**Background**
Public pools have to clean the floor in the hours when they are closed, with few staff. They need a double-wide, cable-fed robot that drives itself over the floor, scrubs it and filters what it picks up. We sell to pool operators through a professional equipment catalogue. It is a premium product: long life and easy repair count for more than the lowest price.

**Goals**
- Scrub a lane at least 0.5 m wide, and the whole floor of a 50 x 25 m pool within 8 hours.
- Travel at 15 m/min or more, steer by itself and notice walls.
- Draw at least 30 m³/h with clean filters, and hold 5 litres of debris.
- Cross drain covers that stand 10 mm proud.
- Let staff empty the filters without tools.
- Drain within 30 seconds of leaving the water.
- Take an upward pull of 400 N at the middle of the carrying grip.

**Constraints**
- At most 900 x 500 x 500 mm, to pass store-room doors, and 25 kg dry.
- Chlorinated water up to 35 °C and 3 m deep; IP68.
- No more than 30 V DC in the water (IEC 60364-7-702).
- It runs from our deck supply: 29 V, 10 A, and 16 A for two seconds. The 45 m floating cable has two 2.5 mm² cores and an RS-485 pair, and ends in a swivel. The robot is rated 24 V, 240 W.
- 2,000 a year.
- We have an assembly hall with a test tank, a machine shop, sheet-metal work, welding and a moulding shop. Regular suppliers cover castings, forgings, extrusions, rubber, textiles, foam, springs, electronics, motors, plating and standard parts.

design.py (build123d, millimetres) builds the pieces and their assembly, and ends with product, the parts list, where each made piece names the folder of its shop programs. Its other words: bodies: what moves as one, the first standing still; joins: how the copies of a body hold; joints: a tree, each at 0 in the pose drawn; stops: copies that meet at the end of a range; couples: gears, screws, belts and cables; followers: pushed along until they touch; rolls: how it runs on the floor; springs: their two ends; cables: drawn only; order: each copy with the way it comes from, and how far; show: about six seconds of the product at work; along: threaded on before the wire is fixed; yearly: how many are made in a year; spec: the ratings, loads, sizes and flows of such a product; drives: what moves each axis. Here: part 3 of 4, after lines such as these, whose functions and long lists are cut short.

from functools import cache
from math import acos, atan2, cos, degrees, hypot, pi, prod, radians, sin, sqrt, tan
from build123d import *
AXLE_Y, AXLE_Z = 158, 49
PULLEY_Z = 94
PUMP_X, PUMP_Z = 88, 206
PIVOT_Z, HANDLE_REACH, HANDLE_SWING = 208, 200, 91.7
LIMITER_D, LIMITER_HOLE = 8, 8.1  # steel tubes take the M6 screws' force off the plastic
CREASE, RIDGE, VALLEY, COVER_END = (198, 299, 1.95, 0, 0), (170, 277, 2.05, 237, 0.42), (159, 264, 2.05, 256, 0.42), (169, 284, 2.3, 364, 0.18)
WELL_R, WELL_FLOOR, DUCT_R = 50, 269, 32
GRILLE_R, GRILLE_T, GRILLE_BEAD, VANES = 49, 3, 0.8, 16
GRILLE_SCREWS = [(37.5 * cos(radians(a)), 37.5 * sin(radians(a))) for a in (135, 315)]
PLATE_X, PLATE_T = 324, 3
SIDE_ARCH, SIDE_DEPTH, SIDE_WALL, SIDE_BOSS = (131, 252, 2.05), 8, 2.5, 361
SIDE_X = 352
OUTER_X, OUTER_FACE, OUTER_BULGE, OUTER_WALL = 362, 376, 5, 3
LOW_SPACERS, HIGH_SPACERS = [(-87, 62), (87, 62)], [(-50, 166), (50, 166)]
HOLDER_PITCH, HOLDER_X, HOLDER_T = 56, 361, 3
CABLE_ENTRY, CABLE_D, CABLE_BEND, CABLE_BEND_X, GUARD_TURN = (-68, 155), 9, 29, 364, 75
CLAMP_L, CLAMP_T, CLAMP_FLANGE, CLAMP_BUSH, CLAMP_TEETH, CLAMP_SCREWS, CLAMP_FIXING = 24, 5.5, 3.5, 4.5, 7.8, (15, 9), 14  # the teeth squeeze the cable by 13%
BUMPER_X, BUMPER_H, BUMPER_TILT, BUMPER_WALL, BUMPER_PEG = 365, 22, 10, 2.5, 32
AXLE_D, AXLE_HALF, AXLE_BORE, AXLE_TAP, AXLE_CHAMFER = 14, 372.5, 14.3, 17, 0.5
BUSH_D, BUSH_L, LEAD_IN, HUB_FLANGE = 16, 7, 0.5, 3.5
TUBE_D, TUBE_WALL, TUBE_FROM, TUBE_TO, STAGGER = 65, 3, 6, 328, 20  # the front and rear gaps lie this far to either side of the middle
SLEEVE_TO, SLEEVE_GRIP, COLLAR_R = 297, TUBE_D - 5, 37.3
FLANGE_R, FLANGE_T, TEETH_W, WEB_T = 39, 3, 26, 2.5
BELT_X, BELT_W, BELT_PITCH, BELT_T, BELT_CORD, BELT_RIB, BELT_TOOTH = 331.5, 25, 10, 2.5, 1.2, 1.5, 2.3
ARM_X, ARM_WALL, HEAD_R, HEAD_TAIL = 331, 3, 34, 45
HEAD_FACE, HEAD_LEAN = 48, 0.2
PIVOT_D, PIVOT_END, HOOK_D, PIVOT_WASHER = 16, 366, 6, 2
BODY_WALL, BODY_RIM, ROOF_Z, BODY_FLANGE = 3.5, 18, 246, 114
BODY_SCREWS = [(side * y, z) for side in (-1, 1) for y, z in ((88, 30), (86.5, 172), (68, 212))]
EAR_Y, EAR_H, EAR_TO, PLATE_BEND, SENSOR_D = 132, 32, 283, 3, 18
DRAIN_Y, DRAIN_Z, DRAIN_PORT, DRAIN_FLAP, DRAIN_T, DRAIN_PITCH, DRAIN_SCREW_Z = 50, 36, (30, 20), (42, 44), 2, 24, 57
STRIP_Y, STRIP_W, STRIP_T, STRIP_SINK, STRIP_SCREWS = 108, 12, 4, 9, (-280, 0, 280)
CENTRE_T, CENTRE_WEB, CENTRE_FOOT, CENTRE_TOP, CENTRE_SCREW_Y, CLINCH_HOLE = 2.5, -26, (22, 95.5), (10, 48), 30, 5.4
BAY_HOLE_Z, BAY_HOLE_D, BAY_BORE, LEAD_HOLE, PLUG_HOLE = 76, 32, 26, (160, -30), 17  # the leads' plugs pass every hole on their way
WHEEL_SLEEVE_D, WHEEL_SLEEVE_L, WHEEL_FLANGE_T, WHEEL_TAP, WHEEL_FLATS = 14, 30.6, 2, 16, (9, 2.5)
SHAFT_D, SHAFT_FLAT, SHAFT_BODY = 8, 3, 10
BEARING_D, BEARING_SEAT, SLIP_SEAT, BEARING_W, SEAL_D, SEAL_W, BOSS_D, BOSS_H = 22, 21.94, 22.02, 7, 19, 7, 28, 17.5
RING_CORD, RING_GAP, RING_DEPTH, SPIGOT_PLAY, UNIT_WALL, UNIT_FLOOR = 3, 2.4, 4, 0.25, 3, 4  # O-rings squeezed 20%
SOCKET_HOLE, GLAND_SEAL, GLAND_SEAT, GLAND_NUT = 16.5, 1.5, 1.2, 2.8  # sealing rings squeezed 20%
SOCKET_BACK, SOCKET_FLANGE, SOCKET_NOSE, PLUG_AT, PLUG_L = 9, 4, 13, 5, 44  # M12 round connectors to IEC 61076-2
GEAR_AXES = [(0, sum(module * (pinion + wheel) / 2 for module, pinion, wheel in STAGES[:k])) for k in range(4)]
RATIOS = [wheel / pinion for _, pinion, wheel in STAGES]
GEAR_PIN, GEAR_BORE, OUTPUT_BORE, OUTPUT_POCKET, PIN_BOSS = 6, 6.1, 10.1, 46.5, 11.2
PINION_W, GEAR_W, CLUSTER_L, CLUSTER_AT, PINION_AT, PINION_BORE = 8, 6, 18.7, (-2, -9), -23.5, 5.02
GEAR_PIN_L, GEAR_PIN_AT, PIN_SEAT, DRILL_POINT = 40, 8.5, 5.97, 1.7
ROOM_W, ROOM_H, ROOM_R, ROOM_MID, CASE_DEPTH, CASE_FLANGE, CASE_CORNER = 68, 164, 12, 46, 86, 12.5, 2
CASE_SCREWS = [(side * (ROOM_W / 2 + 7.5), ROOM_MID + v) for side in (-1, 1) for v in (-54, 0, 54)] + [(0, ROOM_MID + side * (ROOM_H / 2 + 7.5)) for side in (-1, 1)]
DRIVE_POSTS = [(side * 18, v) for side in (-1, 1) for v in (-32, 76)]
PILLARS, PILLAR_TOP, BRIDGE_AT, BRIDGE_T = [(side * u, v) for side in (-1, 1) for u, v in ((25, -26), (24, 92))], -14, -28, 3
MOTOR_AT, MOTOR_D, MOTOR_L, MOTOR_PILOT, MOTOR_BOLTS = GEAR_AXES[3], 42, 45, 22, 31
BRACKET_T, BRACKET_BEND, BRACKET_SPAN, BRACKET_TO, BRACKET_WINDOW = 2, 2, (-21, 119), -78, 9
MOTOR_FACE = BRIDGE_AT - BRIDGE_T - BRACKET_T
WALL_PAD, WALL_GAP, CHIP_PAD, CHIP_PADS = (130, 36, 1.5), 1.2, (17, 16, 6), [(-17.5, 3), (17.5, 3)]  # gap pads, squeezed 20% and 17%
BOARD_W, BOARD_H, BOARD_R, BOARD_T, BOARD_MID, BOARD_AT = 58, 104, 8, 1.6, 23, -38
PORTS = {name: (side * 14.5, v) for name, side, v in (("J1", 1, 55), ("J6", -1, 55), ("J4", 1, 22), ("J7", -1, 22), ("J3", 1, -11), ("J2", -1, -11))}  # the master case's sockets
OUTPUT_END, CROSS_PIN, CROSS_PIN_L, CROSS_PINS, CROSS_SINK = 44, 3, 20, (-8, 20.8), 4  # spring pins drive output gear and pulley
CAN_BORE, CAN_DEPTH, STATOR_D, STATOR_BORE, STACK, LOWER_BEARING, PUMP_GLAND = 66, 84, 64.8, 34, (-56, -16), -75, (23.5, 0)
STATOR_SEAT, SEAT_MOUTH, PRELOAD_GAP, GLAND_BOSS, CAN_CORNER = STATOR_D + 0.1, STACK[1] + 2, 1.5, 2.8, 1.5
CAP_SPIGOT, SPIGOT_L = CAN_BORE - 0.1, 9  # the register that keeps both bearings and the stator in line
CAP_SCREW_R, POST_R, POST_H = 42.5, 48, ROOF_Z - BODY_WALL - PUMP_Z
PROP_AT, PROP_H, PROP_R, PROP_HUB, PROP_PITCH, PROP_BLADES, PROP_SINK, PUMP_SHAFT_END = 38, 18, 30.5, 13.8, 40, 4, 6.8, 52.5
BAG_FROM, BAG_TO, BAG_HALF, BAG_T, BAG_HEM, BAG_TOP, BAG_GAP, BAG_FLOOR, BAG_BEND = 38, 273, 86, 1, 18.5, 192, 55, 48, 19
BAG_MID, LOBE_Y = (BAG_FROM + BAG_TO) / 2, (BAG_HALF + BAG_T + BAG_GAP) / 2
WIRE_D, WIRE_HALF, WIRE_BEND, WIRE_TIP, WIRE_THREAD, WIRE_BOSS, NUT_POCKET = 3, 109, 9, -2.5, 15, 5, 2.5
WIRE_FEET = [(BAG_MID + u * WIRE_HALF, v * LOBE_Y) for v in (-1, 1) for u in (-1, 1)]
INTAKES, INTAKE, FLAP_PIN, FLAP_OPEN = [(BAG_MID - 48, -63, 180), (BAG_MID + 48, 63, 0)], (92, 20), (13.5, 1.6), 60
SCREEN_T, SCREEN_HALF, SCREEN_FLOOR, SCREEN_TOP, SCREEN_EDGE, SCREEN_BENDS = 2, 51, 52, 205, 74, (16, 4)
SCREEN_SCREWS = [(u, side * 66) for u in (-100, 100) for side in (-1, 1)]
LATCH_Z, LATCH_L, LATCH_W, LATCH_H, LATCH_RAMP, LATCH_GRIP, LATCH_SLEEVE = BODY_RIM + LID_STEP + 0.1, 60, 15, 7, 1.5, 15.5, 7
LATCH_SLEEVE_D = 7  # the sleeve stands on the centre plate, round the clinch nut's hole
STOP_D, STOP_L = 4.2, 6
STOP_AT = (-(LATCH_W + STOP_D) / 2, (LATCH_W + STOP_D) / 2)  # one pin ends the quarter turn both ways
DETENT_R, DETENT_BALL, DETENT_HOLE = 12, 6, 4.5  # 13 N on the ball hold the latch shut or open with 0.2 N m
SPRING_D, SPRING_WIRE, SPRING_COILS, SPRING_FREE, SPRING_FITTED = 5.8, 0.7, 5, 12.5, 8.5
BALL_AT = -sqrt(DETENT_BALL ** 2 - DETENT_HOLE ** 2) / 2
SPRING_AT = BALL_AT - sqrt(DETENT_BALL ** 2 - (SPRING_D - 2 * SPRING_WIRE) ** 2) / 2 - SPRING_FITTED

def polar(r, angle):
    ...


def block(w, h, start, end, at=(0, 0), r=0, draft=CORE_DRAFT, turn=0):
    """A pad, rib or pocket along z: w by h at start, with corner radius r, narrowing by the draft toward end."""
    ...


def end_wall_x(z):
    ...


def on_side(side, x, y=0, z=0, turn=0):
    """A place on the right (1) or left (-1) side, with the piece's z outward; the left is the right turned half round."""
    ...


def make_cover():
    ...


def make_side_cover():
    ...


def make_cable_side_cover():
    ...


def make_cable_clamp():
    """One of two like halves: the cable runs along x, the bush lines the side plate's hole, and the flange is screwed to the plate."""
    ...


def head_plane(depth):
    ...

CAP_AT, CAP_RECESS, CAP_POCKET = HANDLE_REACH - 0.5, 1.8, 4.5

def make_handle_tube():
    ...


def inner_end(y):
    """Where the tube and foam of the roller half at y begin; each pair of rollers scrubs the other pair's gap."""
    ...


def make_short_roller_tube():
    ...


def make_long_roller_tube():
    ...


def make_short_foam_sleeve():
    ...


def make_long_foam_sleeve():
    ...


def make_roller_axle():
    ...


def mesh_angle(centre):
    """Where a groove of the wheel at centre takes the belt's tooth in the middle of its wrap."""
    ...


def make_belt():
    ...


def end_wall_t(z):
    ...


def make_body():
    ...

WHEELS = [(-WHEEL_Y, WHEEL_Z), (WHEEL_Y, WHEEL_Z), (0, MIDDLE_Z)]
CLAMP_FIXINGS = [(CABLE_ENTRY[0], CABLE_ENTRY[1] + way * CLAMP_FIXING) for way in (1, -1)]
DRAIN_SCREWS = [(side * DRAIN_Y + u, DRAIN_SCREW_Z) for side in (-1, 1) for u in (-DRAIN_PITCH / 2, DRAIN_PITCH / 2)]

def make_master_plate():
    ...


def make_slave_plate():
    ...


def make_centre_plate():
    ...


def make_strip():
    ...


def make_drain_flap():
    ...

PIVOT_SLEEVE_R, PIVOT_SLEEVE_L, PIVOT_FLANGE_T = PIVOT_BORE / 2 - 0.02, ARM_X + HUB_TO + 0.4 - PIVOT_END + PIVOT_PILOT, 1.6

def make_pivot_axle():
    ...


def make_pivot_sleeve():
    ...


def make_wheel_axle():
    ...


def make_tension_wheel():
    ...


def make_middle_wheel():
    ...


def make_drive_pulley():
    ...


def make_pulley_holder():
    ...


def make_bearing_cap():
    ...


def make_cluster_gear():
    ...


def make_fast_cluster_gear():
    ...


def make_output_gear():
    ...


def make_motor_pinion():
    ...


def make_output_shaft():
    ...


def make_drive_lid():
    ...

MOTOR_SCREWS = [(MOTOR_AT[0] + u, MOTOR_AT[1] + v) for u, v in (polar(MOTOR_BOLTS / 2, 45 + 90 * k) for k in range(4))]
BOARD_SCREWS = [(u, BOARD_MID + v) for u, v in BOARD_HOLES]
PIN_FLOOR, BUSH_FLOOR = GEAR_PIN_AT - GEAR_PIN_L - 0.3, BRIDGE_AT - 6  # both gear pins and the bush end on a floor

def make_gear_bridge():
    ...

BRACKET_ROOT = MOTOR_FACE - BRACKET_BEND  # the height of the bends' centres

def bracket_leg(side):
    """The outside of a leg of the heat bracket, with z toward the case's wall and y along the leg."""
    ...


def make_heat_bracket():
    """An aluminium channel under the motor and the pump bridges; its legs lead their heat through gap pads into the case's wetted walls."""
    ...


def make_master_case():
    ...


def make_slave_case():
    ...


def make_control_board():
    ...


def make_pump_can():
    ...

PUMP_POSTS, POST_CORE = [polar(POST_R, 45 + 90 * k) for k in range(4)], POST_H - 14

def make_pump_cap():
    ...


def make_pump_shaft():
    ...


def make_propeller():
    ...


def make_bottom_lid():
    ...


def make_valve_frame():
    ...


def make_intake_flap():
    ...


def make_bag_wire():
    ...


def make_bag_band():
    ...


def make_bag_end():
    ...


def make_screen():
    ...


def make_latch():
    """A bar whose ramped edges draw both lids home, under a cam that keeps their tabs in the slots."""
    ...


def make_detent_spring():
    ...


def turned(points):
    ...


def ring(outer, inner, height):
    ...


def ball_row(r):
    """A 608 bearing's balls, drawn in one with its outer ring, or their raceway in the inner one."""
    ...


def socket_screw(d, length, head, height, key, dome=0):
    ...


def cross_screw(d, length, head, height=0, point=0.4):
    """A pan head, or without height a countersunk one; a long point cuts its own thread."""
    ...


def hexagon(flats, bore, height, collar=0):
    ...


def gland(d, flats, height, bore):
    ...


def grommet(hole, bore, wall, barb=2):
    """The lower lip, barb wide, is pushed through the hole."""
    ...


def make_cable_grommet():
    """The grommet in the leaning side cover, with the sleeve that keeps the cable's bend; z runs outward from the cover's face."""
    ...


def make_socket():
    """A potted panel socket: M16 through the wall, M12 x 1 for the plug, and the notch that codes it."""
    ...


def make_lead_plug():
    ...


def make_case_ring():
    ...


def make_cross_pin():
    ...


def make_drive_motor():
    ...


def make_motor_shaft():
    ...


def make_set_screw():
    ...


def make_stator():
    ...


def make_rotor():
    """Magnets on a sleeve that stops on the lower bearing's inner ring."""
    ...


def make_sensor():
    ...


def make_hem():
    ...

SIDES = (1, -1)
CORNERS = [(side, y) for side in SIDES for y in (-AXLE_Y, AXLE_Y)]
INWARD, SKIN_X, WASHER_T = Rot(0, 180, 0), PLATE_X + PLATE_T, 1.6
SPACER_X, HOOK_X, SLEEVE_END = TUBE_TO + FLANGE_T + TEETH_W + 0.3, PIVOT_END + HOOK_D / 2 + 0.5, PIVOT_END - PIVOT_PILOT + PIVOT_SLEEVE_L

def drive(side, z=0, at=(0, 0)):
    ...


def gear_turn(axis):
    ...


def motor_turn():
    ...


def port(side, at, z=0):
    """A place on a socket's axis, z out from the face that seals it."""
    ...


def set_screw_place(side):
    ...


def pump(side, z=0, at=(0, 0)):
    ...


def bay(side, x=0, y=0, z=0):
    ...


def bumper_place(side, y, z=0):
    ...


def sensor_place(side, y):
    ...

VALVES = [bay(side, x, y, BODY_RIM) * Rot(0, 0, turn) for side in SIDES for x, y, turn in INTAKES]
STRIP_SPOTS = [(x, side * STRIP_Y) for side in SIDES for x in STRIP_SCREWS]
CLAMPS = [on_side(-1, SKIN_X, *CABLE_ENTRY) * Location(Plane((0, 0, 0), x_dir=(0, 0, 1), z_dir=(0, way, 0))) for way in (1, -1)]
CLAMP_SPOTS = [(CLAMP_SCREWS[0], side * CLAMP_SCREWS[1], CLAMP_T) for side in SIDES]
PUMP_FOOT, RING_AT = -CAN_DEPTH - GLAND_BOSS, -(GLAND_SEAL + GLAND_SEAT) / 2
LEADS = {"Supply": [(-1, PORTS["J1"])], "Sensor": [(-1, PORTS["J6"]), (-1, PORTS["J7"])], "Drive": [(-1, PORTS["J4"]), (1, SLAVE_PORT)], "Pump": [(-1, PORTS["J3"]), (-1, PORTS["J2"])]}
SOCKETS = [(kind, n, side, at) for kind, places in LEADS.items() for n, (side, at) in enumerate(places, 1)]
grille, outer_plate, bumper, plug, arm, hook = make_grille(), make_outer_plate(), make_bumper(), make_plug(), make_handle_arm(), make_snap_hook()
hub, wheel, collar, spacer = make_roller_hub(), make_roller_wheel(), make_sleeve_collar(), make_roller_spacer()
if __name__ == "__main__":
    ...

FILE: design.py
    short_tube, long_tube, short_sleeve, long_sleeve = make_short_roller_tube(), make_long_roller_tube(), make_short_foam_sleeve(), make_long_foam_sleeve()
    axle, belt, strip, drain_flap, pivot, pivot_sleeve = make_roller_axle(), make_belt(), make_strip(), make_drain_flap(), make_pivot_axle(), make_pivot_sleeve()
    wheel_axle, tension_wheel, middle_wheel, pulley, holder, bearing_cap = make_wheel_axle(), make_tension_wheel(), make_middle_wheel(), make_drive_pulley(), make_pulley_holder(), make_bearing_cap()
    slow_gear, fast_gear, bracket, clamp, socket, lead_plug = make_cluster_gear(), make_fast_cluster_gear(), make_heat_bracket(), make_cable_clamp(), make_socket(), make_lead_plug()
    output_gear, pinion, output_shaft, drive_lid, bridge = make_output_gear(), make_motor_pinion(), make_output_shaft(), make_drive_lid(), make_gear_bridge()
    can, cap, pump_shaft, propeller, stator, motor = make_pump_can(), make_pump_cap(), make_pump_shaft(), make_propeller(), make_stator(), make_drive_motor()
    lid, frame, flap, wire, band, bag_end, screen, hem = make_bottom_lid(), make_valve_frame(), make_intake_flap(), make_bag_wire(), make_bag_band(), make_bag_end(), make_screen(), make_hem()
    sensor, case_ring, pump_ring = make_sensor(), make_case_ring(), Torus((CAP_SPIGOT + RING_GAP) / 2, RING_CORD / 2)
    rotor, motor_shaft, bearing_spring = make_rotor(), make_motor_shaft(), ring(21.8, 15.8, PRELOAD_GAP)
    wall_pad, chip_pad = (block(w, h, 0, t, draft=0) for w, h, t in (WALL_PAD, CHIP_PAD))
    inner_ring, outer_ring = ring(12.5, SHAFT_D, BEARING_W) - ball_row(2.02), ring(BEARING_D, 12.6, BEARING_W) + ball_row(1.98)
    seal = turned([(3.9, 0.6), (5.5, 0), (SEAL_D / 2 + 0.12, 0), (SEAL_D / 2 + 0.12, SEAL_W), (8, SEAL_W), (8, 2), (6, 2), (6, 6), (3.85, 5.5), (4.6, 2.5)])
    gear_pin, cross_pin, set_screw = turned([(0, 0), (2.5, 0), (GEAR_PIN / 2, 0.5), (GEAR_PIN / 2, GEAR_PIN_L - 0.5), (2.5, GEAR_PIN_L), (0, GEAR_PIN_L)]), make_cross_pin(), make_set_screw()
    bronze_bush = turned([(4.01, 0), (4.7, 0), (5, 0.3), (5, 6), (4.3, 6), (4.01, 5.7)])
    bush = turned([(7.04, -0.5), (7.54, -1), (11, -1), (11, 0), (BUSH_D / 2 + 0.03, 0), (BUSH_D / 2 + 0.03, BUSH_L - 0.6), (7.7, BUSH_L), (7.3, BUSH_L), (7.04, BUSH_L - 0.4)])
    m6x16, m6x50, m8x16 = *(socket_screw(6, length, 10, 6, 5) for length in (16, 50)), socket_screw(8, 16, 13, 8, 6)
    axle_screw, prop_screw, grille_screw = socket_screw(6, 20, 10.5, 3.3, 4, 5), cross_screw(3, 10, 6.7), cross_screw(4.2, 19, 8.2, point=3.3)
    m3x10, m4x12, m4x16, strip_screw = cross_screw(3, 10, 5.6, 2.4), cross_screw(4, 12, 8, 3.1), cross_screw(4, 16, 8, 3.1), cross_screw(4, 16, 8.96)
    board_screw, case_screw, post_screw, long_screw = cross_screw(2.9, 9.5, 5.5, 2.4, 2.3), cross_screw(3.5, 13, 6.6, 2.9, 2.8), cross_screw(4.2, 13, 8, 3.5, 3.3), cross_screw(4.2, 16, 8, 3.5, 3.3)
    nut_m3, nut_m4, sensor_nut = hexagon(5.5, 3, 2.4, 4), hexagon(7, 4, 3.2, 5), hexagon(24, SENSOR_D, 4)
    clinch = turned([(2, -0.9), (2.7, -0.9), (2.7, 0), (3.95, 0), (3.95, 2), (2, 2)])
    washer_m6, large_washer, centre_washer = ring(12, 6.4, WASHER_T), ring(12, 4.3, 1), ring(26, 14.5, 2.5)
    spring_washer, pivot_washer = ring(14, 6.4, 1.5), ring(24, 8.4, PIVOT_WASHER)
    short_limiter, long_limiter = ring(LIMITER_D, 6.1, 4), ring(LIMITER_D, 6.4, OUTER_FACE + BUMPER_WALL - AXLE_HALF)
    ring_m12, ring_m16, nut_m16 = ring(16, 12, GLAND_SEAL), ring(21, 16, GLAND_SEAL), hexagon(19, 16, GLAND_NUT)

    low_spacer, high_spacer = hexagon(10, 6, OUTER_X - SKIN_X), hexagon(7, 4, SIDE_X - SKIN_X)
    gland_m12, lead_grommet = gland(12, 15, 22, 6), grommet(PLUG_HOLE, 13, BODY_WALL, 0.7) + Pos(0, 0, BODY_WALL) * ring(14, 4, 1)
    assembly = Compound(children=[
        make_body(),  # Inner body-1
        make_cover(),  # Cover-1
        *[Pos(s * PUMP_X, 0, WELL_FLOOR) * grille for s in SIDES],  # Grille
        *[Pos(s * PUMP_X + u, v, WELL_FLOOR + GRILLE_T) * grille_screw for s in SIDES for u, v in GRILLE_SCREWS],  # Grille screw
        make_centre_plate(),  # Centre plate-1
        *[Pos(0, s * CENTRE_SCREW_Y, ROOF_Z - BODY_WALL - CENTRE_T) * INWARD * clinch for s in SIDES],  # Clinch nut
        Pos(0, 0, LATCH_Z + CENTRE_T) * clinch,  # Clinch nut-3
        Pos(*STOP_AT, LATCH_Z + CENTRE_T) * INWARD * ring(STOP_D, 3, STOP_L),  # Stop pin-1
        *[Pos(0, s * CENTRE_SCREW_Y, ROOF_Z) * m4x12 for s in SIDES],  # Screw M4x12
        on_side(1, CENTRE_WEB, 0, BAY_HOLE_Z) * grommet(BAY_HOLE_D, BAY_BORE, CENTRE_T),  # Bay grommet-1
        *[bay(s, *LEAD_HOLE, ROOF_Z - BODY_WALL) * lead_grommet for s in SIDES],  # Lead grommet
        *[Pos(0, s * STRIP_Y, BODY_RIM - STRIP_T / 2) * INWARD * strip for s in SIDES],  # Strip
        *[Pos(*at, BODY_RIM - STRIP_T) * INWARD * strip_screw for at in STRIP_SPOTS],  # Strip screw
        *[Pos(*at, BODY_RIM + BODY_WALL) * nut_m4 for at in STRIP_SPOTS],  # Lock nut M4
        on_side(1, PLATE_X) * make_slave_plate(),  # Slave side plate-1
        on_side(-1, PLATE_X) * make_master_plate(),  # Master side plate-1
        *[on_side(s, SKIN_X, *at) * m4x16 for s in SIDES for at in BODY_SCREWS],  # Screw M4x16
        *[on_side(s, PLATE_X - end_wall_t(z + 2), y, z, 30) * INWARD * nut_m4 for s in SIDES for y, z in BODY_SCREWS],  # Lock nut M4
        *[on_side(s, SKIN_X, u * DRAIN_Y, DRAIN_SCREW_Z) * drain_flap for s in SIDES for u in (-1, 1)],  # Drain flap
        *[on_side(s, SKIN_X + DRAIN_T, *at) * large_washer for s in SIDES for at in DRAIN_SCREWS],  # Large washer
        *[on_side(s, SKIN_X + DRAIN_T + 1, *at) * m4x12 for s in SIDES for at in DRAIN_SCREWS],  # Screw M4x12
        *[on_side(s, PLATE_X, *at) * INWARD * nut_m4 for s in SIDES for at in DRAIN_SCREWS],  # Lock nut M4
        *[on_side(s, SKIN_X, *at) * low_spacer for s in SIDES for at in LOW_SPACERS],  # Spacer M6
        *[on_side(s, PLATE_X, *at) * INWARD * m6x16 for s in SIDES for at in LOW_SPACERS],  # Screw M6x16
        *[on_side(s, OUTER_X, *at) * short_limiter for s in SIDES for at in LOW_SPACERS],  # Short limiter
        *[on_side(s, OUTER_X + 4, *at) * washer_m6 for s in SIDES for at in LOW_SPACERS],  # Washer M6
        *[on_side(s, OUTER_X + 4 + WASHER_T, *at) * m6x16 for s in SIDES for at in LOW_SPACERS],  # Screw M6x16
        *[on_side(s, SKIN_X, *at) * high_spacer for s in SIDES for at in HIGH_SPACERS],  # Spacer M4
        *[on_side(s, PLATE_X, *at) * INWARD * m4x12 for s in SIDES for at in HIGH_SPACERS],  # Screw M4x12
        *[on_side(s, SIDE_X + SIDE_WALL, *at) * m4x12 for s in SIDES for at in HIGH_SPACERS],  # Screw M4x12
        on_side(1, SIDE_X) * make_side_cover(),  # Side cover-1
        on_side(-1, SIDE_X) * make_cable_side_cover(),  # Cable side cover-1
        on_side(-1, end_wall_x(CABLE_ENTRY[1]) + SIDE_DEPTH, *CABLE_ENTRY) * make_cable_grommet(),  # Cable grommet-1
        *[place * clamp for place in CLAMPS],  # Cable clamp
        *[CLAMPS[0] * Pos(*at) * m4x16 for at in CLAMP_SPOTS],  # Screw M4x16
        *[CLAMPS[1] * Pos(*at) * nut_m4 for at in CLAMP_SPOTS],  # Lock nut M4
        *[on_side(-1, SKIN_X + CLAMP_FLANGE - 0.1, *at) * m4x12 for at in CLAMP_FIXINGS],  # Screw M4x12
        *[on_side(-1, PLATE_X, *at) * INWARD * nut_m4 for at in CLAMP_FIXINGS],  # Lock nut M4
        *[sensor_place(s, EAR_Y + PLATE_T) * sensor for s in SIDES],  # Infrared sensor
        *[sensor_place(s, EAR_Y) * INWARD * sensor_nut for s in SIDES],  # Sensor nut
        *[on_side(s, OUTER_X) * outer_plate for s in SIDES],  # Outer plate
        *[bumper_place(s, y) * bumper for s, y in CORNERS],  # Bumper
        *[on_side(s, AXLE_HALF, y, AXLE_Z) * long_limiter for s, y in CORNERS],  # Long limiter
        *[bumper_place(s, y, OUTER_FACE + BUMPER_WALL - BUMPER_X) * washer_m6 for s, y in CORNERS],  # Washer M6
        *[bumper_place(s, y, OUTER_FACE + BUMPER_WALL + WASHER_T - BUMPER_X) * axle_screw for s, y in CORNERS],  # Axle screw
        *[bumper_place(s, y, BUMPER_H - 2) * plug for s, y in CORNERS],  # End cap
        *[on_side(s, HOLDER_X, 0, PULLEY_Z) * holder for s in SIDES],  # Pulley holder
        *[on_side(s, HOLDER_X, 0, PULLEY_Z) * bush for s in SIDES],  # Pulley bearing
        *[on_side(s, HOLDER_X + HOLDER_T, 0, PULLEY_Z) * bearing_cap for s in SIDES],  # Bearing cap
        *[on_side(s, HOLDER_X, u * HOLDER_PITCH / 2, PULLEY_Z) * INWARD * post_screw for s in SIDES for u in (-1, 1)],  # Tapping screw
        *[on_side(1, 0, y, AXLE_Z) * axle for y in (-AXLE_Y, AXLE_Y)],  # Roller axle
        *[on_side(1, inner_end(y) - TUBE_FROM - 1.25, y, AXLE_Z) * centre_washer for y in (-AXLE_Y, AXLE_Y)],  # Centre washer
        *[on_side(s, inner_end(y), y, AXLE_Z) * short_tube for s, y in CORNERS[::2]],  # Short roller tube
        *[on_side(s, inner_end(y), y, AXLE_Z) * long_tube for s, y in CORNERS[1::2]],  # Long roller tube
        *[on_side(s, inner_end(y), y, AXLE_Z) * hub for s, y in CORNERS],  # Roller hub
        *[on_side(s, TUBE_TO, y, AXLE_Z, mesh_angle((y, AXLE_Z))) * wheel for s, y in CORNERS],  # Roller wheel
        *[on_side(s, inner_end(y) - HUB_FLANGE, y, AXLE_Z) * bush for s, y in CORNERS],  # Roller bearing
        *[on_side(s, TUBE_TO + FLANGE_T + TEETH_W - 1, y, AXLE_Z) * INWARD * bush for s, y in CORNERS],  # Roller bearing
        *[on_side(s, SLEEVE_TO, y, AXLE_Z) * collar for s, y in CORNERS],  # Sleeve collar
        *[on_side(s, inner_end(y), y, AXLE_Z) * short_sleeve for s, y in CORNERS[::2]],  # Short foam sleeve
        *[on_side(s, inner_end(y), y, AXLE_Z) * long_sleeve for s, y in CORNERS[1::2]],  # Long foam sleeve
        *[on_side(s, SPACER_X, y, AXLE_Z) * spacer for s, y in CORNERS],  # Roller spacer
        *[on_side(s, BELT_X) * belt for s in SIDES],  # Belt
        *[on_side(s, BELT_X + BELT_W / 2, *at) * tension_wheel for s in SIDES for at in WHEELS[:2]],  # Tension wheel
        *[on_side(s, BELT_X + BELT_W / 2, *WHEELS[2]) * middle_wheel for s in SIDES],  # Middle wheel
        *[on_side(s, SKIN_X + WHEEL_SLEEVE_L, *at) * INWARD * wheel_axle for s in SIDES for at in WHEELS],  # Wheel axle
        *[on_side(s, PLATE_X, *at) * INWARD * spring_washer for s in SIDES for at in WHEELS],  # Spring washer
        *[on_side(s, PLATE_X - 1.5, *at) * INWARD * m6x16 for s in SIDES for at in WHEELS],  # Wheel screw
        *[on_side(s, TUBE_TO, 0, PULLEY_Z, mesh_angle((0, PULLEY_Z))) * pulley for s in SIDES],  # Drive pulley
        *[drive(s) * drive_lid for s in SIDES],  # Drive lid
        *[on_side(s, SKIN_X, u, PULLEY_Z + v) * post_screw for s in SIDES for u, v in DRIVE_POSTS],  # Tapping screw
        *[drive(s) * gear_turn(0) * output_shaft for s in SIDES],  # Output shaft
        *[drive(s, z) * gear_turn(0) * Rot(0, 90, 0) * cross_pin for s in SIDES for z in CROSS_PINS],  # Cross pin
        *[drive(s) * gear_turn(0) * output_gear for s in SIDES],  # Output gear
        *[drive(s, CLUSTER_AT[0], GEAR_AXES[1]) * gear_turn(1) * slow_gear for s in SIDES],  # Cluster gear
        *[drive(s, CLUSTER_AT[1], GEAR_AXES[2]) * gear_turn(2) * fast_gear for s in SIDES],  # Fast cluster gear
        *[drive(s, GEAR_PIN_AT - GEAR_PIN_L, at) * gear_pin for s in SIDES for at in GEAR_AXES[1:3]],  # Gear pin
        *[drive(s, PINION_AT, MOTOR_AT) * motor_turn() * pinion for s in SIDES],  # Motor pinion
        *[set_screw_place(s) * set_screw for s in SIDES],  # Set screw
        *[drive(s) * bridge for s in SIDES],  # Gear bridge
        *[drive(s, BUSH_FLOOR) * bronze_bush for s in SIDES],  # Bronze bush
        *[drive(s, PILLAR_TOP - 2.5, at) * INWARD * case_screw for s in SIDES for at in PILLARS],  # Case screw
        *[drive(s) * bracket for s in SIDES],  # Heat bracket
        *[drive(s) * bracket_leg(u) * Pos(0, BRACKET_ROOT - BRACKET_TO - WALL_PAD[1] / 2 - 2) * wall_pad for s in SIDES for u in (-1, 1)],  # Wall pad
        *[drive(-1, (MOTOR_FACE + BOARD_AT - CHIP_PAD[2]) / 2, at) * chip_pad for at in CHIP_PADS],  # Chip pad
        *[drive(s, MOTOR_FACE, MOTOR_AT) * motor for s in SIDES],  # Drive motor
        *[drive(s, MOTOR_FACE, MOTOR_AT) * motor_turn() * motor_shaft for s in SIDES],  # Drive motor rotor
        *[drive(s, BRIDGE_AT, at) * m3x10 for s in SIDES for at in MOTOR_SCREWS],  # Motor screw
        drive(-1, BOARD_AT, (0, BOARD_MID)) * INWARD * make_control_board(),  # Control board-1
        *[drive(-1, BOARD_AT - BOARD_T, at) * INWARD * board_screw for at in BOARD_SCREWS],  # Board screw
        drive(1) * make_slave_case(),  # Slave case-1
        drive(-1) * make_master_case(),  # Master case-1
        *[drive(s, -RING_DEPTH / 2, (0, ROOM_MID)) * case_ring for s in SIDES],  # Case O-ring
        *[drive(s, UNIT_WALL, at) * case_screw for s in SIDES for at in CASE_SCREWS],  # Case screw
        *[port(*place) * socket for place in LEADS["Supply"]],  # Supply socket
        *[port(*place) * socket for place in LEADS["Sensor"]],  # Sensor socket
        *[port(*place) * socket for place in LEADS["Drive"]],  # Drive socket
        *[port(*place) * socket for place in LEADS["Pump"]],  # Pump socket
        *[drive(s, RING_AT - CASE_DEPTH, at) * ring_m16 for _, _, s, at in SOCKETS],  # Sealing ring M16
        *[drive(s, UNIT_FLOOR - CASE_DEPTH, at) * nut_m16 for _, _, s, at in SOCKETS],  # Gland nut M16
        *[port(*place, PLUG_AT) * lead_plug for place in LEADS["Supply"]],  # Supply plug
        *[port(*place, PLUG_AT) * lead_plug for place in LEADS["Sensor"]],  # Sensor plug
        *[port(*place, PLUG_AT) * lead_plug for place in LEADS["Drive"]],  # Drive plug
        *[port(*place, PLUG_AT) * lead_plug for place in LEADS["Pump"]],  # Pump plug
        *[pump(s, PUMP_FOOT - GLAND_SEAT, PUMP_GLAND) * INWARD * gland_m12 for s in SIDES],  # Gland M12
        *[pump(s, PUMP_FOOT + RING_AT, PUMP_GLAND) * ring_m12 for s in SIDES],  # Sealing ring M12
        *[within(s) * inner_ring for within in (drive, pump) for s in SIDES],  # Bearing inner ring
        *[within(s) * outer_ring for within in (drive, pump) for s in SIDES],  # Bearing outer ring
        *[pump(s, LOWER_BEARING) * inner_ring for s in SIDES],  # Bearing inner ring
        *[pump(s, LOWER_BEARING) * outer_ring for s in SIDES],  # Bearing outer ring
        *[pump(s, LOWER_BEARING - PRELOAD_GAP) * bearing_spring for s in SIDES],  # Bearing spring
        *[within(s, BOSS_H - SEAL_W) * seal for within in (drive, pump) for s in SIDES],  # Shaft seal
        *[pump(s) * can for s in SIDES],  # Pump can
        *[pump(s) * cap for s in SIDES],  # Pump cap
        *[pump(s, -RING_DEPTH / 2) * pump_ring for s in SIDES],  # Pump O-ring
        *[pump(s, UNIT_WALL, polar(CAP_SCREW_R, 90 * k)) * case_screw for s in SIDES for k in range(4)],  # Case screw
        *[pump(s) * stator for s in SIDES],  # Pump stator
        *[pump(s) * rotor for s in SIDES],  # Pump rotor
        *[pump(s) * pump_shaft for s in SIDES],  # Pump shaft
        *[pump(s, PROP_AT) * propeller for s in SIDES],  # Propeller
        *[pump(s, PROP_AT + PROP_H) * prop_screw for s in SIDES],  # Propeller screw
        *[pump(s, POST_H + BODY_WALL, at) * long_screw for s in SIDES for at in PUMP_POSTS],  # Pump screw
        *[on_side(s, SKIN_X + PIVOT_WASHER, 0, PIVOT_Z) * pivot for s in SIDES],  # Pivot axle
        *[on_side(s, x, 0, PIVOT_Z) * pivot_washer for s in SIDES for x in (SKIN_X, PLATE_X - PIVOT_WASHER)],  # Pivot washer
        *[on_side(s, PLATE_X - PIVOT_WASHER, 0, PIVOT_Z) * INWARD * m8x16 for s in SIDES],  # Pivot screw
        *[on_side(s, HOOK_X, 0, PIVOT_Z) * hook for s in SIDES],  # Snap hook
        *[on_side(s, SLEEVE_END, 0, PIVOT_Z) * INWARD * pivot_sleeve for s in SIDES],  # Pivot sleeve
        *[on_side(s, SLEEVE_END + PIVOT_FLANGE_T, 0, PIVOT_Z) * m6x50 for s in SIDES],  # Handle screw
        *[on_side(s, ARM_X, 0, PIVOT_Z) * arm for s in SIDES],  # Handle arm
        *[on_side(s, ARM_X, 0, PIVOT_Z) * Location(head_plane(CAP_RECESS)) * plug for s in SIDES],  # End cap
        Pos(0, 0, PIVOT_Z + HANDLE_REACH) * make_handle_tube(),  # Handle tube-1
        *[bay(s, BAG_MID) * screen for s in SIDES],  # Filter screen
        *[bay(s, BAG_MID + u, v, SCREEN_TOP - SCREEN_T) * INWARD * post_screw for s in SIDES for u, v in SCREEN_SCREWS],  # Tapping screw
        *[bay(s, z=BODY_RIM) * lid for s in SIDES],  # Bottom lid
        *[place * frame for place in VALVES],  # Valve frame
        *[place * flap for place in VALVES],  # Intake flap
        *[bay(s, BAG_MID, v * LOBE_Y, BODY_RIM) * wire for s in SIDES for v in (-1, 1)],  # Bag support
        *[bay(s, *at, BODY_RIM + WIRE_BOSS) * nut_m3 for s in SIDES for at in WIRE_FEET],  # Lock nut M3
        *[bay(s, *at, BODY_RIM + NUT_POCKET) * INWARD * nut_m3 for s in SIDES for at in WIRE_FEET],  # Lock nut M3
        *[on_side(s, BAG_MID) * band for s in SIDES],  # Bag band
        *[on_side(s, x) * bag_end for s in SIDES for x in (BAG_FROM - BAG_T + 0.1, BAG_TO - 0.1)],  # Bag end
        *[bay(s, BAG_MID, 0, BAG_HEM) * hem for s in SIDES],  # Elastic hem
        Pos(0, 0, LATCH_Z) * make_latch(),  # Filter latch-1
        Pos(0, 0, LATCH_Z - LATCH_SLEEVE) * ring(LATCH_SLEEVE_D, 4.3, LATCH_SLEEVE),  # Latch sleeve-1
        Pos(DETENT_R, 0, LATCH_Z + SPRING_AT) * make_detent_spring(),  # Detent spring-1
        Pos(DETENT_R, 0, LATCH_Z + BALL_AT) * Sphere(DETENT_BALL / 2),  # Detent ball-1
        Pos(0, 0, LATCH_Z - LATCH_SLEEVE - 1) * large_washer,  # Large washer-9
        Pos(0, 0, LATCH_Z - LATCH_SLEEVE - 1) * INWARD * m4x16,  # Screw M4x16-15
    ])


# The product

CHARCOAL, TURQUOISE, GREY, WHITE, BLACK, STEEL = "#2f3335 plastic", "#00a0b8 plastic", "#b4b4b4 plastic", "#e6e4de plastic", "black plastic", "stainless steel"
UP, DOWN, ACROSS = [0, 0, 1], [0, 0, -1], [1, 0, 0]
SIDE_NAMES, ROLLER_NAMES = ("right", "left"), ("right front roller", "right rear roller", "left rear roller", "left front roller")


def made(name, material, finish, **more):
    return {name: {"folder": name.lower().replace(" ", "_"), "material": material, "finish": finish, **more}}


def steel(name, bought, **more):
    return {name: {"bought": bought, "material": "stainless steel 316", "finish": STEEL, **more}}


def unit(name, bought, material, finish, grams, **more):
    return {name: {"bought": bought, "material": material, "finish": finish, "grams": grams, **more}}


def thread(male, d, pitch, start, end, at=(0, 0)):
    return {"male": male, "d": d, "pitch": pitch, "from": [*at, start], "to": [*at, end]}


def copies(name, k, each=1, after=0):
    """The copies of a piece on side k, where each side has each of them and after copies come first."""
    return [f"{name}-{after + (k - 1) * each + i + 1}" for i in range(each)]


def put(names, way=None, travel=60):
    names = [names] if isinstance(names, str) else names
    return {"put": names, "from": way, "travel": travel} if way else {"put": names}


def spot(place):
    return list(place.position)


def hinge(name, at, axis=ACROSS, **more):
    return {"name": name, "type": "hinge", "on": "frame", "moves": name, "at": at, "axis": axis, **more}


MOTOR_NAME = "brushless motor 24 V 26 W 3000 rpm, 42 x 45, with Hall sensors and built-in driver"
PUMP_MOTOR = "frameless brushless motor 24 V 60 W 2800 rpm, 65 x 40"
BUSH_NAME = "flanged plastic plain bearing 14 x 16 x 8"
pieces = {
    **made("Cover", "ASA", CHARCOAL), **made("Inner body", "ABS", GREY), **made("Grille", "ASA", TURQUOISE), **made("Side cover", "ASA", CHARCOAL), **made("Cable side cover", "ASA", CHARCOAL),
    **made("Outer plate", "ASA", CHARCOAL), **made("Bumper", "ASA", TURQUOISE), **made("End cap", "TPE", TURQUOISE), **made("Handle arm", "ASA", TURQUOISE), **made("Handle tube", "ASA", CHARCOAL),
    **made("Master side plate", "stainless steel 316", STEEL), **made("Slave side plate", "stainless steel 316", STEEL), **made("Centre plate", "stainless steel 316", STEEL),
    **made("Strip", "HDPE", GREY), **made("Drain flap", "rubber EPDM", "black rubber"),
    **made("Pivot axle", "stainless steel 316", STEEL), **made("Pivot sleeve", "stainless steel 316", STEEL), **made("Wheel axle", "stainless steel 316", STEEL), **made("Roller axle", "stainless steel 316", STEEL),
    **made("Short roller tube", "PVC", GREY), **made("Long roller tube", "PVC", GREY), **made("Roller hub", "PVC", GREY), **made("Roller wheel", "PVC", GREY), **made("Sleeve collar", "PVC", GREY), **made("Roller spacer", "acetal (POM)", GREY),
    **made("Short foam sleeve", "foam", "#8c8886 plastic"), **made("Long foam sleeve", "foam", "#8c8886 plastic"),  # porous PVA
    **made("Tension wheel", "acetal (POM)", WHITE), **made("Middle wheel", "acetal (POM)", WHITE), **made("Drive pulley", "acetal (POM)", WHITE), **made("Pulley holder", "PBT-GF30", BLACK), **made("Bearing cap", "PP", BLACK),
    **made("Drive lid", "PBT-GF30", BLACK), **made("Gear bridge", "PBT-GF30", WHITE), **made("Master case", "PBT-GF30", BLACK), **made("Slave case", "PBT-GF30", BLACK),
    **made("Output shaft", "stainless steel 316", STEEL), **made("Output gear", "PA6", WHITE), **made("Cluster gear", "acetal (POM)", WHITE), **made("Fast cluster gear", "PA6", WHITE), **made("Motor pinion", "brass C360", "brass"),
    **made("Control board", "FR4", "green"), **made("Heat bracket", "aluminium 5052-H32", "aluminium"), **made("Cable clamp", "PBT-GF30", BLACK), **made("Detent spring", "stainless steel 304", STEEL),
    **made("Pump can", "PBT-GF30", BLACK), **made("Pump cap", "PBT-GF30", BLACK), **made("Pump shaft", "stainless steel 316", STEEL), **made("Propeller", "PP-GF30", BLACK),
    **made("Bottom lid", "ABS", WHITE), **made("Valve frame", "ABS", WHITE), **made("Intake flap", "PP-GF30", GREY), **made("Bag support", "stainless steel 316", STEEL),
    **made("Bag band", "fabric", "white fabric"), **made("Bag end", "fabric", "white fabric"), **made("Filter screen", "PP", WHITE), **made("Filter latch", "acetal (POM)", TURQUOISE),
    **unit("Belt", "toothed track belt, 92 teeth, 10 pitch, 25 wide", "TPU", GREY, 115),
    **unit("Drive motor", MOTOR_NAME, "steel", "zinc steel", 380, threads=[thread(False, 3, 0.5, 0, -6.5, polar(MOTOR_BOLTS / 2, 45 + 90 * k)) for k in range(4)]), **unit("Drive motor rotor", MOTOR_NAME, "steel", "steel", 8),
    **unit("Pump stator", PUMP_MOTOR, "steel", "copper", 900), **unit("Pump rotor", PUMP_MOTOR, "steel", "blackened steel", 230),
    **unit("Infrared sensor", "infrared wall sensor M18, potted, 24 V 20 mA, NPN", "PBT-GF30", CHARCOAL, 30, threads=[thread(True, SENSOR_D, 1, 0, -19)]),
    **unit("Sensor nut", "sensor nut M18 x 1", "PBT-GF30", BLACK, 2, threads=[thread(False, SENSOR_D, 1, 0, 4)]),
    **unit("Shaft seal", "twin-lip shaft seal 8 x 19 x 7", "rubber NBR", "black rubber", 3), **unit("Case O-ring", "O-ring 138 x 3", "rubber NBR", "black rubber", 4),
    "Pump O-ring": {"bought": "ORING 65x3", "material": "rubber NBR"}, "Bearing inner ring": {"bought": "BEARING 608"}, "Bearing outer ring": {"bought": "BEARING 608"}, "Gear pin": {"bought": "ISO2338 6x40"},
    **steel("Cross pin", "slotted spring pin ISO 8752, 3 x 20", grams=0.7),
    **unit("Bronze bush", "oil-filled sintered bush 8 x 10 x 6", "sintered bronze", "bronze", 1), **unit("Pulley bearing", BUSH_NAME, "PA6", BLACK, 1), **unit("Roller bearing", BUSH_NAME, "acetal (POM)", GREY, 1),
    **unit("Bearing spring", "split three-wave preload spring 21.8 x 15.8 x 0.3, free height 2.8, 66 N at 1.5", "spring steel", "blackened steel", 0.4),
    **unit("Wall pad", "self-adhesive thermal gap pad 130 x 36 x 1.5, 3 W/mK", "silicone", "light grey rubber", 20), **unit("Chip pad", "self-adhesive thermal gap pad 17 x 16 x 6, 6 W/mK", "silicone", "light grey rubber", 5),
    "Gland M12": {"bought": "GLAND M12"}, **steel("Gland nut M16", "gland lock nut M16 x 1.5", grams=3, threads=[thread(False, 16, 1.5, 0, GLAND_NUT)]),
    **unit("Sealing ring M12", "gland sealing ring 12 x 16 x 1.5", "rubber NBR", "black rubber", 0.2), **unit("Sealing ring M16", "gland sealing ring 16 x 21 x 1.5", "rubber NBR", "black rubber", 0.3),
    **unit("Cable grommet", "grommet 9 x 17 with bend guard sleeve", "rubber EPDM", "black rubber", 5), **unit("Bay grommet", "grommet 26 x 32", "rubber EPDM", "black rubber", 2), **unit("Lead grommet", "slit membrane grommet 4 x 17", "rubber EPDM", "black rubber", 2),
    **unit("Elastic hem", "closed-cell EPDM sponge tape 10 x 4, sewn to a loop", "foam", WHITE, 12),
    **steel("Snap hook", "round-wire snap hook 6 x 60 with eyelet 10.5", grams=30),
    **steel("Spacer M6", "hexagon spacer M6 x 35, tapped through", grams=16, threads=[thread(False, 6, 1, 0, OUTER_X - SKIN_X)]),
    **steel("Short limiter", "spacer tube 8 x 6.1 x 4", grams=0.6), **steel("Long limiter", "spacer tube 8 x 6.4 x 6", grams=0.9),
    **steel("Spring washer", "conical spring washer DIN 6796 M6, pressed flat", grams=1.4), **steel("Pivot washer", "large washer DIN 9021 M8", grams=6),
    **steel("Spacer M4", "hexagon spacer M4 x 25, tapped through", grams=6, threads=[thread(False, 4, 0.7, 0, SIDE_X - SKIN_X)]),
    **steel("Grille screw", "countersunk tapping screw no. 8 x 3/4", grams=2, threads=[thread(True, 4.2, -1.4, -2, -19)]), **steel("Latch sleeve", "spacer tube 7 x 4.3 x 7", grams=1.3),
    **steel("Large washer", "large washer DIN 9021 M4", grams=1), **steel("Detent ball", "BALL 6"), **steel("Washer M6", "ISO7089 M6"), **unit("Centre washer", "thrust washer 14 x 26 x 2.5", "acetal (POM)", GREY, 1),
    # Machine screws that have neither lock nut nor spring washer carry a locking patch.
    **steel("Screw M4x12", "ISO7045 M4x12"), **steel("Screw M4x16", "ISO7045 M4x16"), **steel("Screw M6x16", "ISO4762 M6x16"), **steel("Wheel screw", "ISO4762 M6x16"), **steel("Handle screw", "ISO4762 M6x50"),
    **steel("Pivot screw", "ISO4762 M8x16"), **steel("Axle screw", "ISO7380 M6x20"), **steel("Set screw", "ISO4026 M3x4"), **steel("Motor screw", "ISO7045 M3x10"), **steel("Strip screw", "ISO10642 M4x16"), **steel("Propeller screw", "ISO10642 M3x10"),
    **steel("Board screw", "TAPPING 2.9x9.5"), **steel("Case screw", "TAPPING 3.5x13"), **steel("Tapping screw", "TAPPING 4.2x13"), **steel("Pump screw", "TAPPING 4.2x16"),
    **steel("Lock nut M3", "ISO10511 M3"), **steel("Lock nut M4", "ISO10511 M4"),
    **steel("Clinch nut", "CLINCH M4"), **steel("Stop pin", "STANDOFF M3x6"),
}
for kind, coding in {"Supply": "L-coded, 4 poles, 16 A", "Pump": "T-coded, 4 poles, 12 A", "Drive": "B-coded, 5 poles, 4 A", "Sensor": "A-coded, 3 poles, 4 A"}.items():  # no plug fits a socket of another kind
    pieces |= steel(f"{kind} socket", f"M12 panel socket with wires, potted, IP68, {coding}", grams=22, threads=[thread(True, 16, 1.5, 0, -SOCKET_BACK), thread(True, 12, 1, SOCKET_FLANGE, SOCKET_NOSE)])
    pieces |= unit(f"{kind} plug", f"M12 plug, moulded on its lead, IP68, {coding}", "PBT-GF30", BLACK, 18, threads=[thread(False, 12, 1, 0, SOCKET_NOSE - PLUG_AT)])

bodies = {"frame": [], "handle": ["Handle tube-1", "Handle arm-1", "Handle arm-2", "End cap-5", "End cap-6"], "latch": ["Filter latch-1", "Detent spring-1"], "detent": ["Detent ball-1"]}
joins = [[copy, "Centre plate-1", "press"] for copy in (*copies("Clinch nut", 1, 3), "Stop pin-1")] + [["Cable grommet-1", "Cable side cover-1", "press"]]
joints = [hinge("handle", [0, 0, PIVOT_Z], range=[-HANDLE_SWING, HANDLE_SWING], holds_by="posed"),  # under water the sealed tube floats the handle upright
          hinge("latch", [0, 0, LATCH_Z], UP, range=[0, 90], holds_by=["Detent ball-1", "Centre plate-1"]),
          {"name": "detent", "type": "slide", "on": "latch", "moves": "detent", "at": [DETENT_R, 0, LATCH_Z + BALL_AT], "axis": UP, "range": [-DETENT_BALL / 2 - BALL_AT, 0]}]
stops = [{"joint": "handle", "at": way * HANDLE_SWING, "between": ["Handle tube-1", "Cover-1"]} for way in (-1, 1)] + [{"joint": "latch", "at": at, "between": ["Filter latch-1", "Stop pin-1"]} for at in (0, 90)]
followers = [{"joint": "detent", "between": ["Detent ball-1", "Centre plate-1"], "toward": 1}]

springs = [{"copy": "Detent spring-1", "from": ["latch", [DETENT_R, 0, LATCH_Z + SPRING_AT]], "to": ["detent", [DETENT_R, 0, LATCH_Z + SPRING_AT + SPRING_FITTED]]}]
couples, drives, units, sides, closing, filters, axle_ends = [], [], [], [], [], [], []

for k, place in enumerate(VALVES, 1):
    name = f"intake flap {k}"
    bodies[name] = [f"Intake flap-{k}"]
    joints.append(hinge(name, spot(place * Pos(0, *FLAP_PIN)), list(-place.x_axis.direction), range=[0, FLAP_OPEN], holds_by="load"))
    stops += [{"joint": name, "at": 0, "between": [f"Intake flap-{k}", f"Bottom lid-{(k + 1) // 2}"]}, {"joint": name, "at": FLAP_OPEN, "between": [f"Intake flap-{k}", f"Valve frame-{k}"]}]
    joins.append([f"Valve frame-{k}", f"Bottom lid-{(k + 1) // 2}", "weld"])  # ultrasonic; the ridge that melts away is not drawn

for k, ((side, y), name) in enumerate(zip(CORNERS, ROLLER_NAMES), 1):
    out, inward, half = [side, 0, 0], [-side, 0, 0], (k + 1) // 2
    inner, outer = f"Roller bearing-{k}", f"Roller bearing-{4 + k}"
    foam, core = (f"{'Long' if y > 0 else 'Short'} {piece}-{half}" for piece in ("foam sleeve", "roller tube"))
    bodies[name] = [foam, core, *(f"{piece}-{k}" for piece in ("Roller hub", "Roller wheel", "Sleeve collar")), inner, outer]
    joints.append(hinge(name, spot(on_side(side, TUBE_TO, y, AXLE_Z))))
    joins += [[foam, core, "press"], *([f"{piece}-{k}", core, "glue"] for piece in ("Roller hub", "Roller wheel", "Sleeve collar"))]
    joins += [[inner, f"Roller hub-{k}", "press"], [outer, f"Roller wheel-{k}", "press"], [f"End cap-{k}", f"Bumper-{k}", "press"]]
    couples.append({"follows": name, "drive": f"{SIDE_NAMES[half - 1]} drive", "between": [f"Roller wheel-{k}", f"Drive pulley-{half}"], "belt": f"Belt-{half}"})
    units.append({"group": name, "steps": [put(core), put(f"Sleeve collar-{k}", out), put(foam, inward, 320), put(f"Roller hub-{k}", inward), put(f"Roller wheel-{k}", out), put(inner, inward), put(outer, out)]})

for k, (side, hand) in enumerate(zip(SIDES, SIDE_NAMES), 1):
    out, inward, master = [side, 0, 0], [-side, 0, 0], side < 0
    one = lambda name, after=0: f"{name}-{after + k}"
    bearing = lambda after: [one("Bearing inner ring", after), one("Bearing outer ring", after)]
    plate, case, side_cover = ("Master side plate-1", "Master case-1", "Cable side cover-1") if master else ("Slave side plate-1", "Slave case-1", "Side cover-1")
    clusters, idlers = [one("Cluster gear"), one("Fast cluster gear")], copies("Tension wheel", k, 2) + [one("Middle wheel")]
    cross_pins, pivot_washers = copies("Cross pin", k, 2), copies("Pivot washer", k, 2)
    across_shaft = list((drive(side) * gear_turn(0)).x_axis.direction)

    # Drive: motor, two cluster gears, output gear, pulley; the gears run in grease
    train = [(f"{hand} drive", [one("Output gear"), one("Output shaft"), one("Drive pulley"), one("Bearing inner ring"), *cross_pins]), (f"{hand} slow gear", clusters[:1]), (f"{hand} fast gear", clusters[1:]), (f"{hand} motor", [one("Motor pinion"), one("Drive motor rotor"), one("Set screw")])]
    for stage, (name, members) in enumerate(train):
        bodies[name] = members
        joints.append(hinge(name, spot(drive(side, -15, GEAR_AXES[stage]))))
    couples += [{"follows": fast, "drive": slow, "ratio": -ratio, "between": [pinions[0], gears[0]]} for (slow, gears), (fast, pinions), ratio in zip(train, train[1:], RATIOS)]
    wheels = [f"{hand} {name}" for name in ("first tension wheel", "second tension wheel", "middle wheel")]
    for name, copy, at in zip(wheels, idlers, WHEELS):
        bodies[name] = [copy]
        joints.append(hinge(name, spot(on_side(side, BELT_X, *at))))
    couples += [{"follows": name, "drive": f"{hand} drive", "between": [copy, one("Drive pulley")], "belt": one("Belt"), "crossed": True} for name, copy in zip(wheels[:2], idlers)]
    drives.append({"joint": f"{hand} drive", "by": [one("Drive motor"), one("Drive motor rotor")], "rated": 1.6, "peak": 3.5, "speed": round(3000 * 6 / prod(RATIOS)), "brake": False})
    joins += [[one("Bearing inner ring"), one("Output shaft"), "press"], [one("Bearing outer ring"), one("Drive lid"), "press"], [one("Shaft seal"), one("Drive lid"), "press"],
              [one("Bronze bush"), one("Gear bridge"), "press"], [one("Pulley bearing"), one("Pulley holder"), "press"], [one("Bearing cap"), one("Pulley holder"), "press"], *([pin, one("Drive lid"), "press"] for pin in copies("Gear pin", k, 2)),
              *([pin, one("Output shaft"), "press"] for pin in cross_pins)]
    wall_pads, chip_pads = copies("Wall pad", k, 2), copies("Chip pad", 1, 2) * master
    joins += [[pad, one("Heat bracket"), "glue"] for pad in wall_pads + chip_pads]
    units += [
        {"group": f"{hand} geared motor", "steps": [put([one("Drive motor"), one("Drive motor rotor")]), put(one("Motor pinion"), out), put(one("Set screw"), list(set_screw_place(side).z_axis.direction), 15)]},
        {"group": f"{hand} bridge", "steps": [put(one("Gear bridge")), put(one("Bronze bush"), out), put(one("Heat bracket"), inward), put(f"@{hand} geared motor", inward), put(copies("Motor screw", k, 4), out),
                                              *(put(pad, [0, u * side, 0], 20) for pad, u in zip(wall_pads, (-1, 1))), *(put(pad, inward) for pad in chip_pads)]},
        {"group": f"{hand} output", "steps": [put(one("Output shaft")), put(cross_pins[0], across_shaft, 25), put(one("Output gear"), out, 80)]},
        {"group": f"{hand} case", "steps": [put(case), *(step for i, (kind, n, on, _) in enumerate(SOCKETS, 1) if on == side for step in (
            put(f"Sealing ring M16-{i}", inward), put(f"{kind} socket-{n}", inward), put(f"Gland nut M16-{i}", out, 100)))]},
        {"group": f"{hand} drive unit", "steps": [  # the bearing is pressed in by its outer ring; a tube through the seal's seat backs the inner ring while the shaft goes in
            put(one("Drive lid")), put(bearing(0), inward), put(copies("Gear pin", k, 2), inward), put(f"@{hand} output", inward, 90), put(clusters[0], inward), put(clusters[1], inward), put(f"@{hand} bridge", inward), put(copies("Case screw", k, 4), inward),
            *[put("Control board-1", inward), put(copies("Board screw", 1, 4), inward)] * master, put(one("Case O-ring"), inward, 100), put(f"@{hand} case", inward, 100), put(copies("Case screw", k, 8, 8), out), put(one("Shaft seal"), out),
            put(cross_pins[1], across_shaft, 25)]}]

    # Pump: the upper bearing locates the shaft, and goes in as the drive's does; the lower one slides in its seat, on a wave spring that holds the rotor up against the propeller's thrust
    bodies[f"{hand} pump"] = [one("Pump shaft"), one("Pump rotor"), one("Propeller"), one("Propeller screw"), one("Bearing inner ring", 2), one("Bearing inner ring", 4)]
    joints.append(hinge(f"{hand} pump", spot(pump(side)), UP))  # anticlockwise from above: the blades drive the water up
    drives.append({"joint": f"{hand} pump", "by": [one("Pump stator"), one("Pump rotor")], "rated": 0.17, "peak": 0.35, "speed": 16800, "brake": False})
    joins += [[one("Pump rotor"), one("Pump shaft"), "glue"], [one("Pump stator"), one("Pump can"), "glue"], [one("Shaft seal", 2), one("Pump cap"), "press"], [one("Bearing outer ring", 2), one("Pump cap"), "press"],
              *([one("Bearing inner ring", after), one("Pump shaft"), "press"] for after in (2, 4))]
    units += [
        {"group": f"{hand} armature", "steps": [put(one("Pump shaft")), put(bearing(4), DOWN), put(one("Pump rotor"), UP, 130)]},
        {"group": f"{hand} pump head", "steps": [put(one("Pump cap")), put(bearing(2), DOWN), put(f"@{hand} armature", DOWN, 70), put(one("Pump O-ring"), DOWN, 90)]},
        {"group": f"{hand} pump unit", "steps": [put(one("Pump can")), put(one("Sealing ring M12"), DOWN), put(one("Gland M12"), DOWN), put(one("Pump stator"), UP, 90), put(one("Bearing spring"), UP, 90), put(f"@{hand} pump head", UP, 90),
                                                 put(copies("Case screw", k, 4, 24), UP), put(one("Shaft seal", 2), UP), put(one("Propeller"), UP), put(one("Propeller screw"), UP)]}]

    # Side plate with all that it carries, and the outer plate
    units += [
        {"group": f"{hand} side", "steps": [
            put(plate), put(pivot_washers[0], out), put(one("Pivot axle"), out), put(pivot_washers[1], inward), put(one("Pivot screw"), inward), put(copies("Spacer M4", k, 2), out), put(copies("Screw M4x12", k, 2, 10), inward),
            put(copies("Spacer M6", k, 2), out), put(copies("Screw M6x16", k, 2), inward), put(copies("Drain flap", k, 2), out), put(copies("Large washer", k, 4), out), put(copies("Screw M4x12", k, 4, 2), out), put(copies("Lock nut M4", k, 4, 18), inward),
            put(one("Infrared sensor"), [0, -side, 0]), put(one("Sensor nut"), [0, side, 0], 25),
            put(idlers, out), put(copies("Wheel axle", k, 3), out), put(copies("Spring washer", k, 3), inward), put(copies("Wheel screw", k, 3), inward),
            put(f"@{hand} drive unit", inward, 70), put(copies("Tapping screw", k, 4, 4), out)]},
        {"group": f"{hand} holder", "steps": [put(one("Pulley holder")), put(one("Pulley bearing"), inward), put(one("Bearing cap"), out)]},
        {"group": f"{hand} outer plate", "steps": [put(one("Outer plate")), put(f"@{hand} holder", inward), put(copies("Tapping screw", k, 2), inward)]}]
    sides += [put(f"@{hand} pump unit", DOWN, 260), put(copies("Pump screw", k, 4), UP), put(f"@{hand} side", out, 150), put(copies("Screw M4x16", k, 6), out), put(copies("Lock nut M4", k, 6, 6), inward, 20), put(one("Drive pulley"), out)]
    axle_ends.append([put(copies("Bumper", k, 2), out), put(copies("Long limiter", k, 2), out), put(copies("Washer M6", k, 2, 4), out), put(copies("Axle screw", k, 2), out), put(copies("End cap", k, 2), out)])
    closing.append([put(copies("Short limiter", k, 2), out), put(copies("Washer M6", k, 2), out), put(copies("Screw M6x16", k, 2, 4), out)])
    joins += [[one("Handle arm"), "Handle tube-1", "glue"], [one("End cap", 4), one("Handle arm"), "press"]]
    bodies[f"{hand} hook"] = [one("Snap hook")]
    joints.append(hinge(f"{hand} hook", spot(on_side(side, HOOK_X, 0, PIVOT_Z)), slack=True))

    # Filter
    ends, supports = copies("Bag end", k, 2), [2 * k - 1, 2 * k]
    joins += [*([end, one("Bag band"), "sew"] for end in ends), [one("Elastic hem"), one("Bag band"), "sew"], [one("Elastic hem"), one("Bottom lid"), "press"]]
    units += [
        {"group": f"{hand} bag", "steps": [put(one("Bag band")), put(ends[0], inward), put(ends[1], out), put(one("Elastic hem"), DOWN)]},
        *({"group": f"support {n}", "steps": [put(f"Bag support-{n}"), put(copies("Lock nut M3", n, 2), DOWN, 30)]} for n in supports),
        {"group": f"{hand} filter", "steps": [put(one("Bottom lid")), put(copies("Intake flap", k, 2), UP), put(copies("Valve frame", k, 2), UP), *(put(f"@support {n}", UP) for n in supports),
                                              put(copies("Lock nut M3", k, 4, 8), DOWN, 20), put(f"@{hand} bag", UP, 200)]}]
    filters += [put(one("Filter screen"), DOWN, 220), put(copies("Tapping screw", k, 4, 12), DOWN, 30), {"put": [f"@{hand} filter"], "path": [[-4 * side, 0, 0], [0, 0, -200]]}]

RIGHT, LEFT = ACROSS, [-1, 0, 0]
order = [
    *units,
    {"group": "centre", "steps": [put("Centre plate-1"), put(["Clinch nut-1", "Clinch nut-2"], DOWN, 10), put(["Clinch nut-3", "Stop pin-1"], UP, 10), put("Bay grommet-1", RIGHT, 40)]},
    {"group": "axles", "steps": [put("@right outer plate"), put(copies("Roller axle", 1, 2), LEFT), *axle_ends[0], put(copies("Roller spacer", 1, 2), LEFT, 760)]},
    {"group": "cable clamp", "steps": [put("Cable clamp-2"), put("Cable clamp-1", UP), put(copies("Screw M4x16", 1, 2, 12), UP), put(copies("Lock nut M4", 1, 2, 26), DOWN)]},
    {"group": "carrying handle", "steps": [put("Handle tube-1"), *(step for k, side in enumerate(SIDES, 1) for step in (put(f"Handle arm-{k}", [side, 0, 0]), put(f"End cap-{4 + k}", [side, 0, HEAD_LEAN])))]},
    {"group": "turn button", "steps": [put("Filter latch-1"), put("Detent spring-1", UP), put("Detent ball-1", UP)]},
    put("Inner body-1"), put(copies("Strip", 1, 2), DOWN), put(copies("Strip screw", 1, 6), DOWN), put(copies("Lock nut M4", 1, 6), UP, 20),
    put("@centre", DOWN, 250), put(copies("Screw M4x12", 1, 2), UP), *sides,
    # The leads are threaded plug first, the supply cable through its grommet and side cover, and plugged in from the open filter bays
    *({"put": [f"{kind} plug-{n}"], "path": [[-12 * side, 0, 0], [0, 0, -180]]} for kind, n, side, _ in SOCKETS), put(copies("Lead grommet", 1, 2), UP, 20),
    put("@cable clamp", LEFT), put(copies("Screw M4x12", 1, 2, 18), LEFT), put(copies("Lock nut M4", 1, 2, 28), RIGHT, 20),
    # The right outer plate brings both axles, and the rollers slide on from the left; the tension wheels wait at the top of their slots, so that the belts are slack
    put("Belt-1", RIGHT), put("@axles", RIGHT, 800), *closing[0], put(["@right front roller"], LEFT, 760), put(["@right rear roller"], LEFT, 760), put(copies("Centre washer", 1, 2), LEFT, 400),
    put("@left front roller", LEFT, 400), put("@left rear roller", LEFT, 400), put("Belt-2", LEFT), put(copies("Roller spacer", 2, 2), LEFT), put("@left outer plate", LEFT), *closing[1], *axle_ends[1],
    # The belts are set now: from the empty bay a straight key in each wheel screw pushes its wheel down and clamps it
    put("Cover-1", UP, 200), put(copies("Grille", 1, 2), UP), put(copies("Grille screw", 1, 4), UP),
    put("Side cover-1", RIGHT), put("Cable side cover-1", LEFT), *(put(copies("Screw M4x12", k, 2, 14), way) for k, way in ((1, RIGHT), (2, LEFT))), put("Cable grommet-1", [-1, 0, COVER_END[4]], 20),
    put("@carrying handle", UP, 120), *(step for k, way in ((1, RIGHT), (2, LEFT)) for step in (put(f"Snap hook-{k}", [0, 1, 0]), put(f"Pivot sleeve-{k}", way), put(f"Handle screw-{k}", way, 70))),
    *filters, *(put(copy, DOWN, 30) for copy in ("Latch sleeve-1", "@turn button", "Large washer-9", "Screw M4x16-15"))]


def cable(d, finish, *points):
    return {"d": d, "finish": finish, "through": [["frame", list(at), list(way)] for at, way in points]}


def s_bend(start, end):
    """Two arcs between two places that the cable passes along x."""
    chord = (Vector(end) - Vector(start)).normalized()
    return [(start, ACROSS), ((Vector(start) + Vector(end)) / 2, chord * 2 * chord.X - Vector(ACROSS)), (end, ACROSS)]


def plug_end(name):
    return spot(port(-1, PORTS[name], PLUG_AT + PLUG_L))
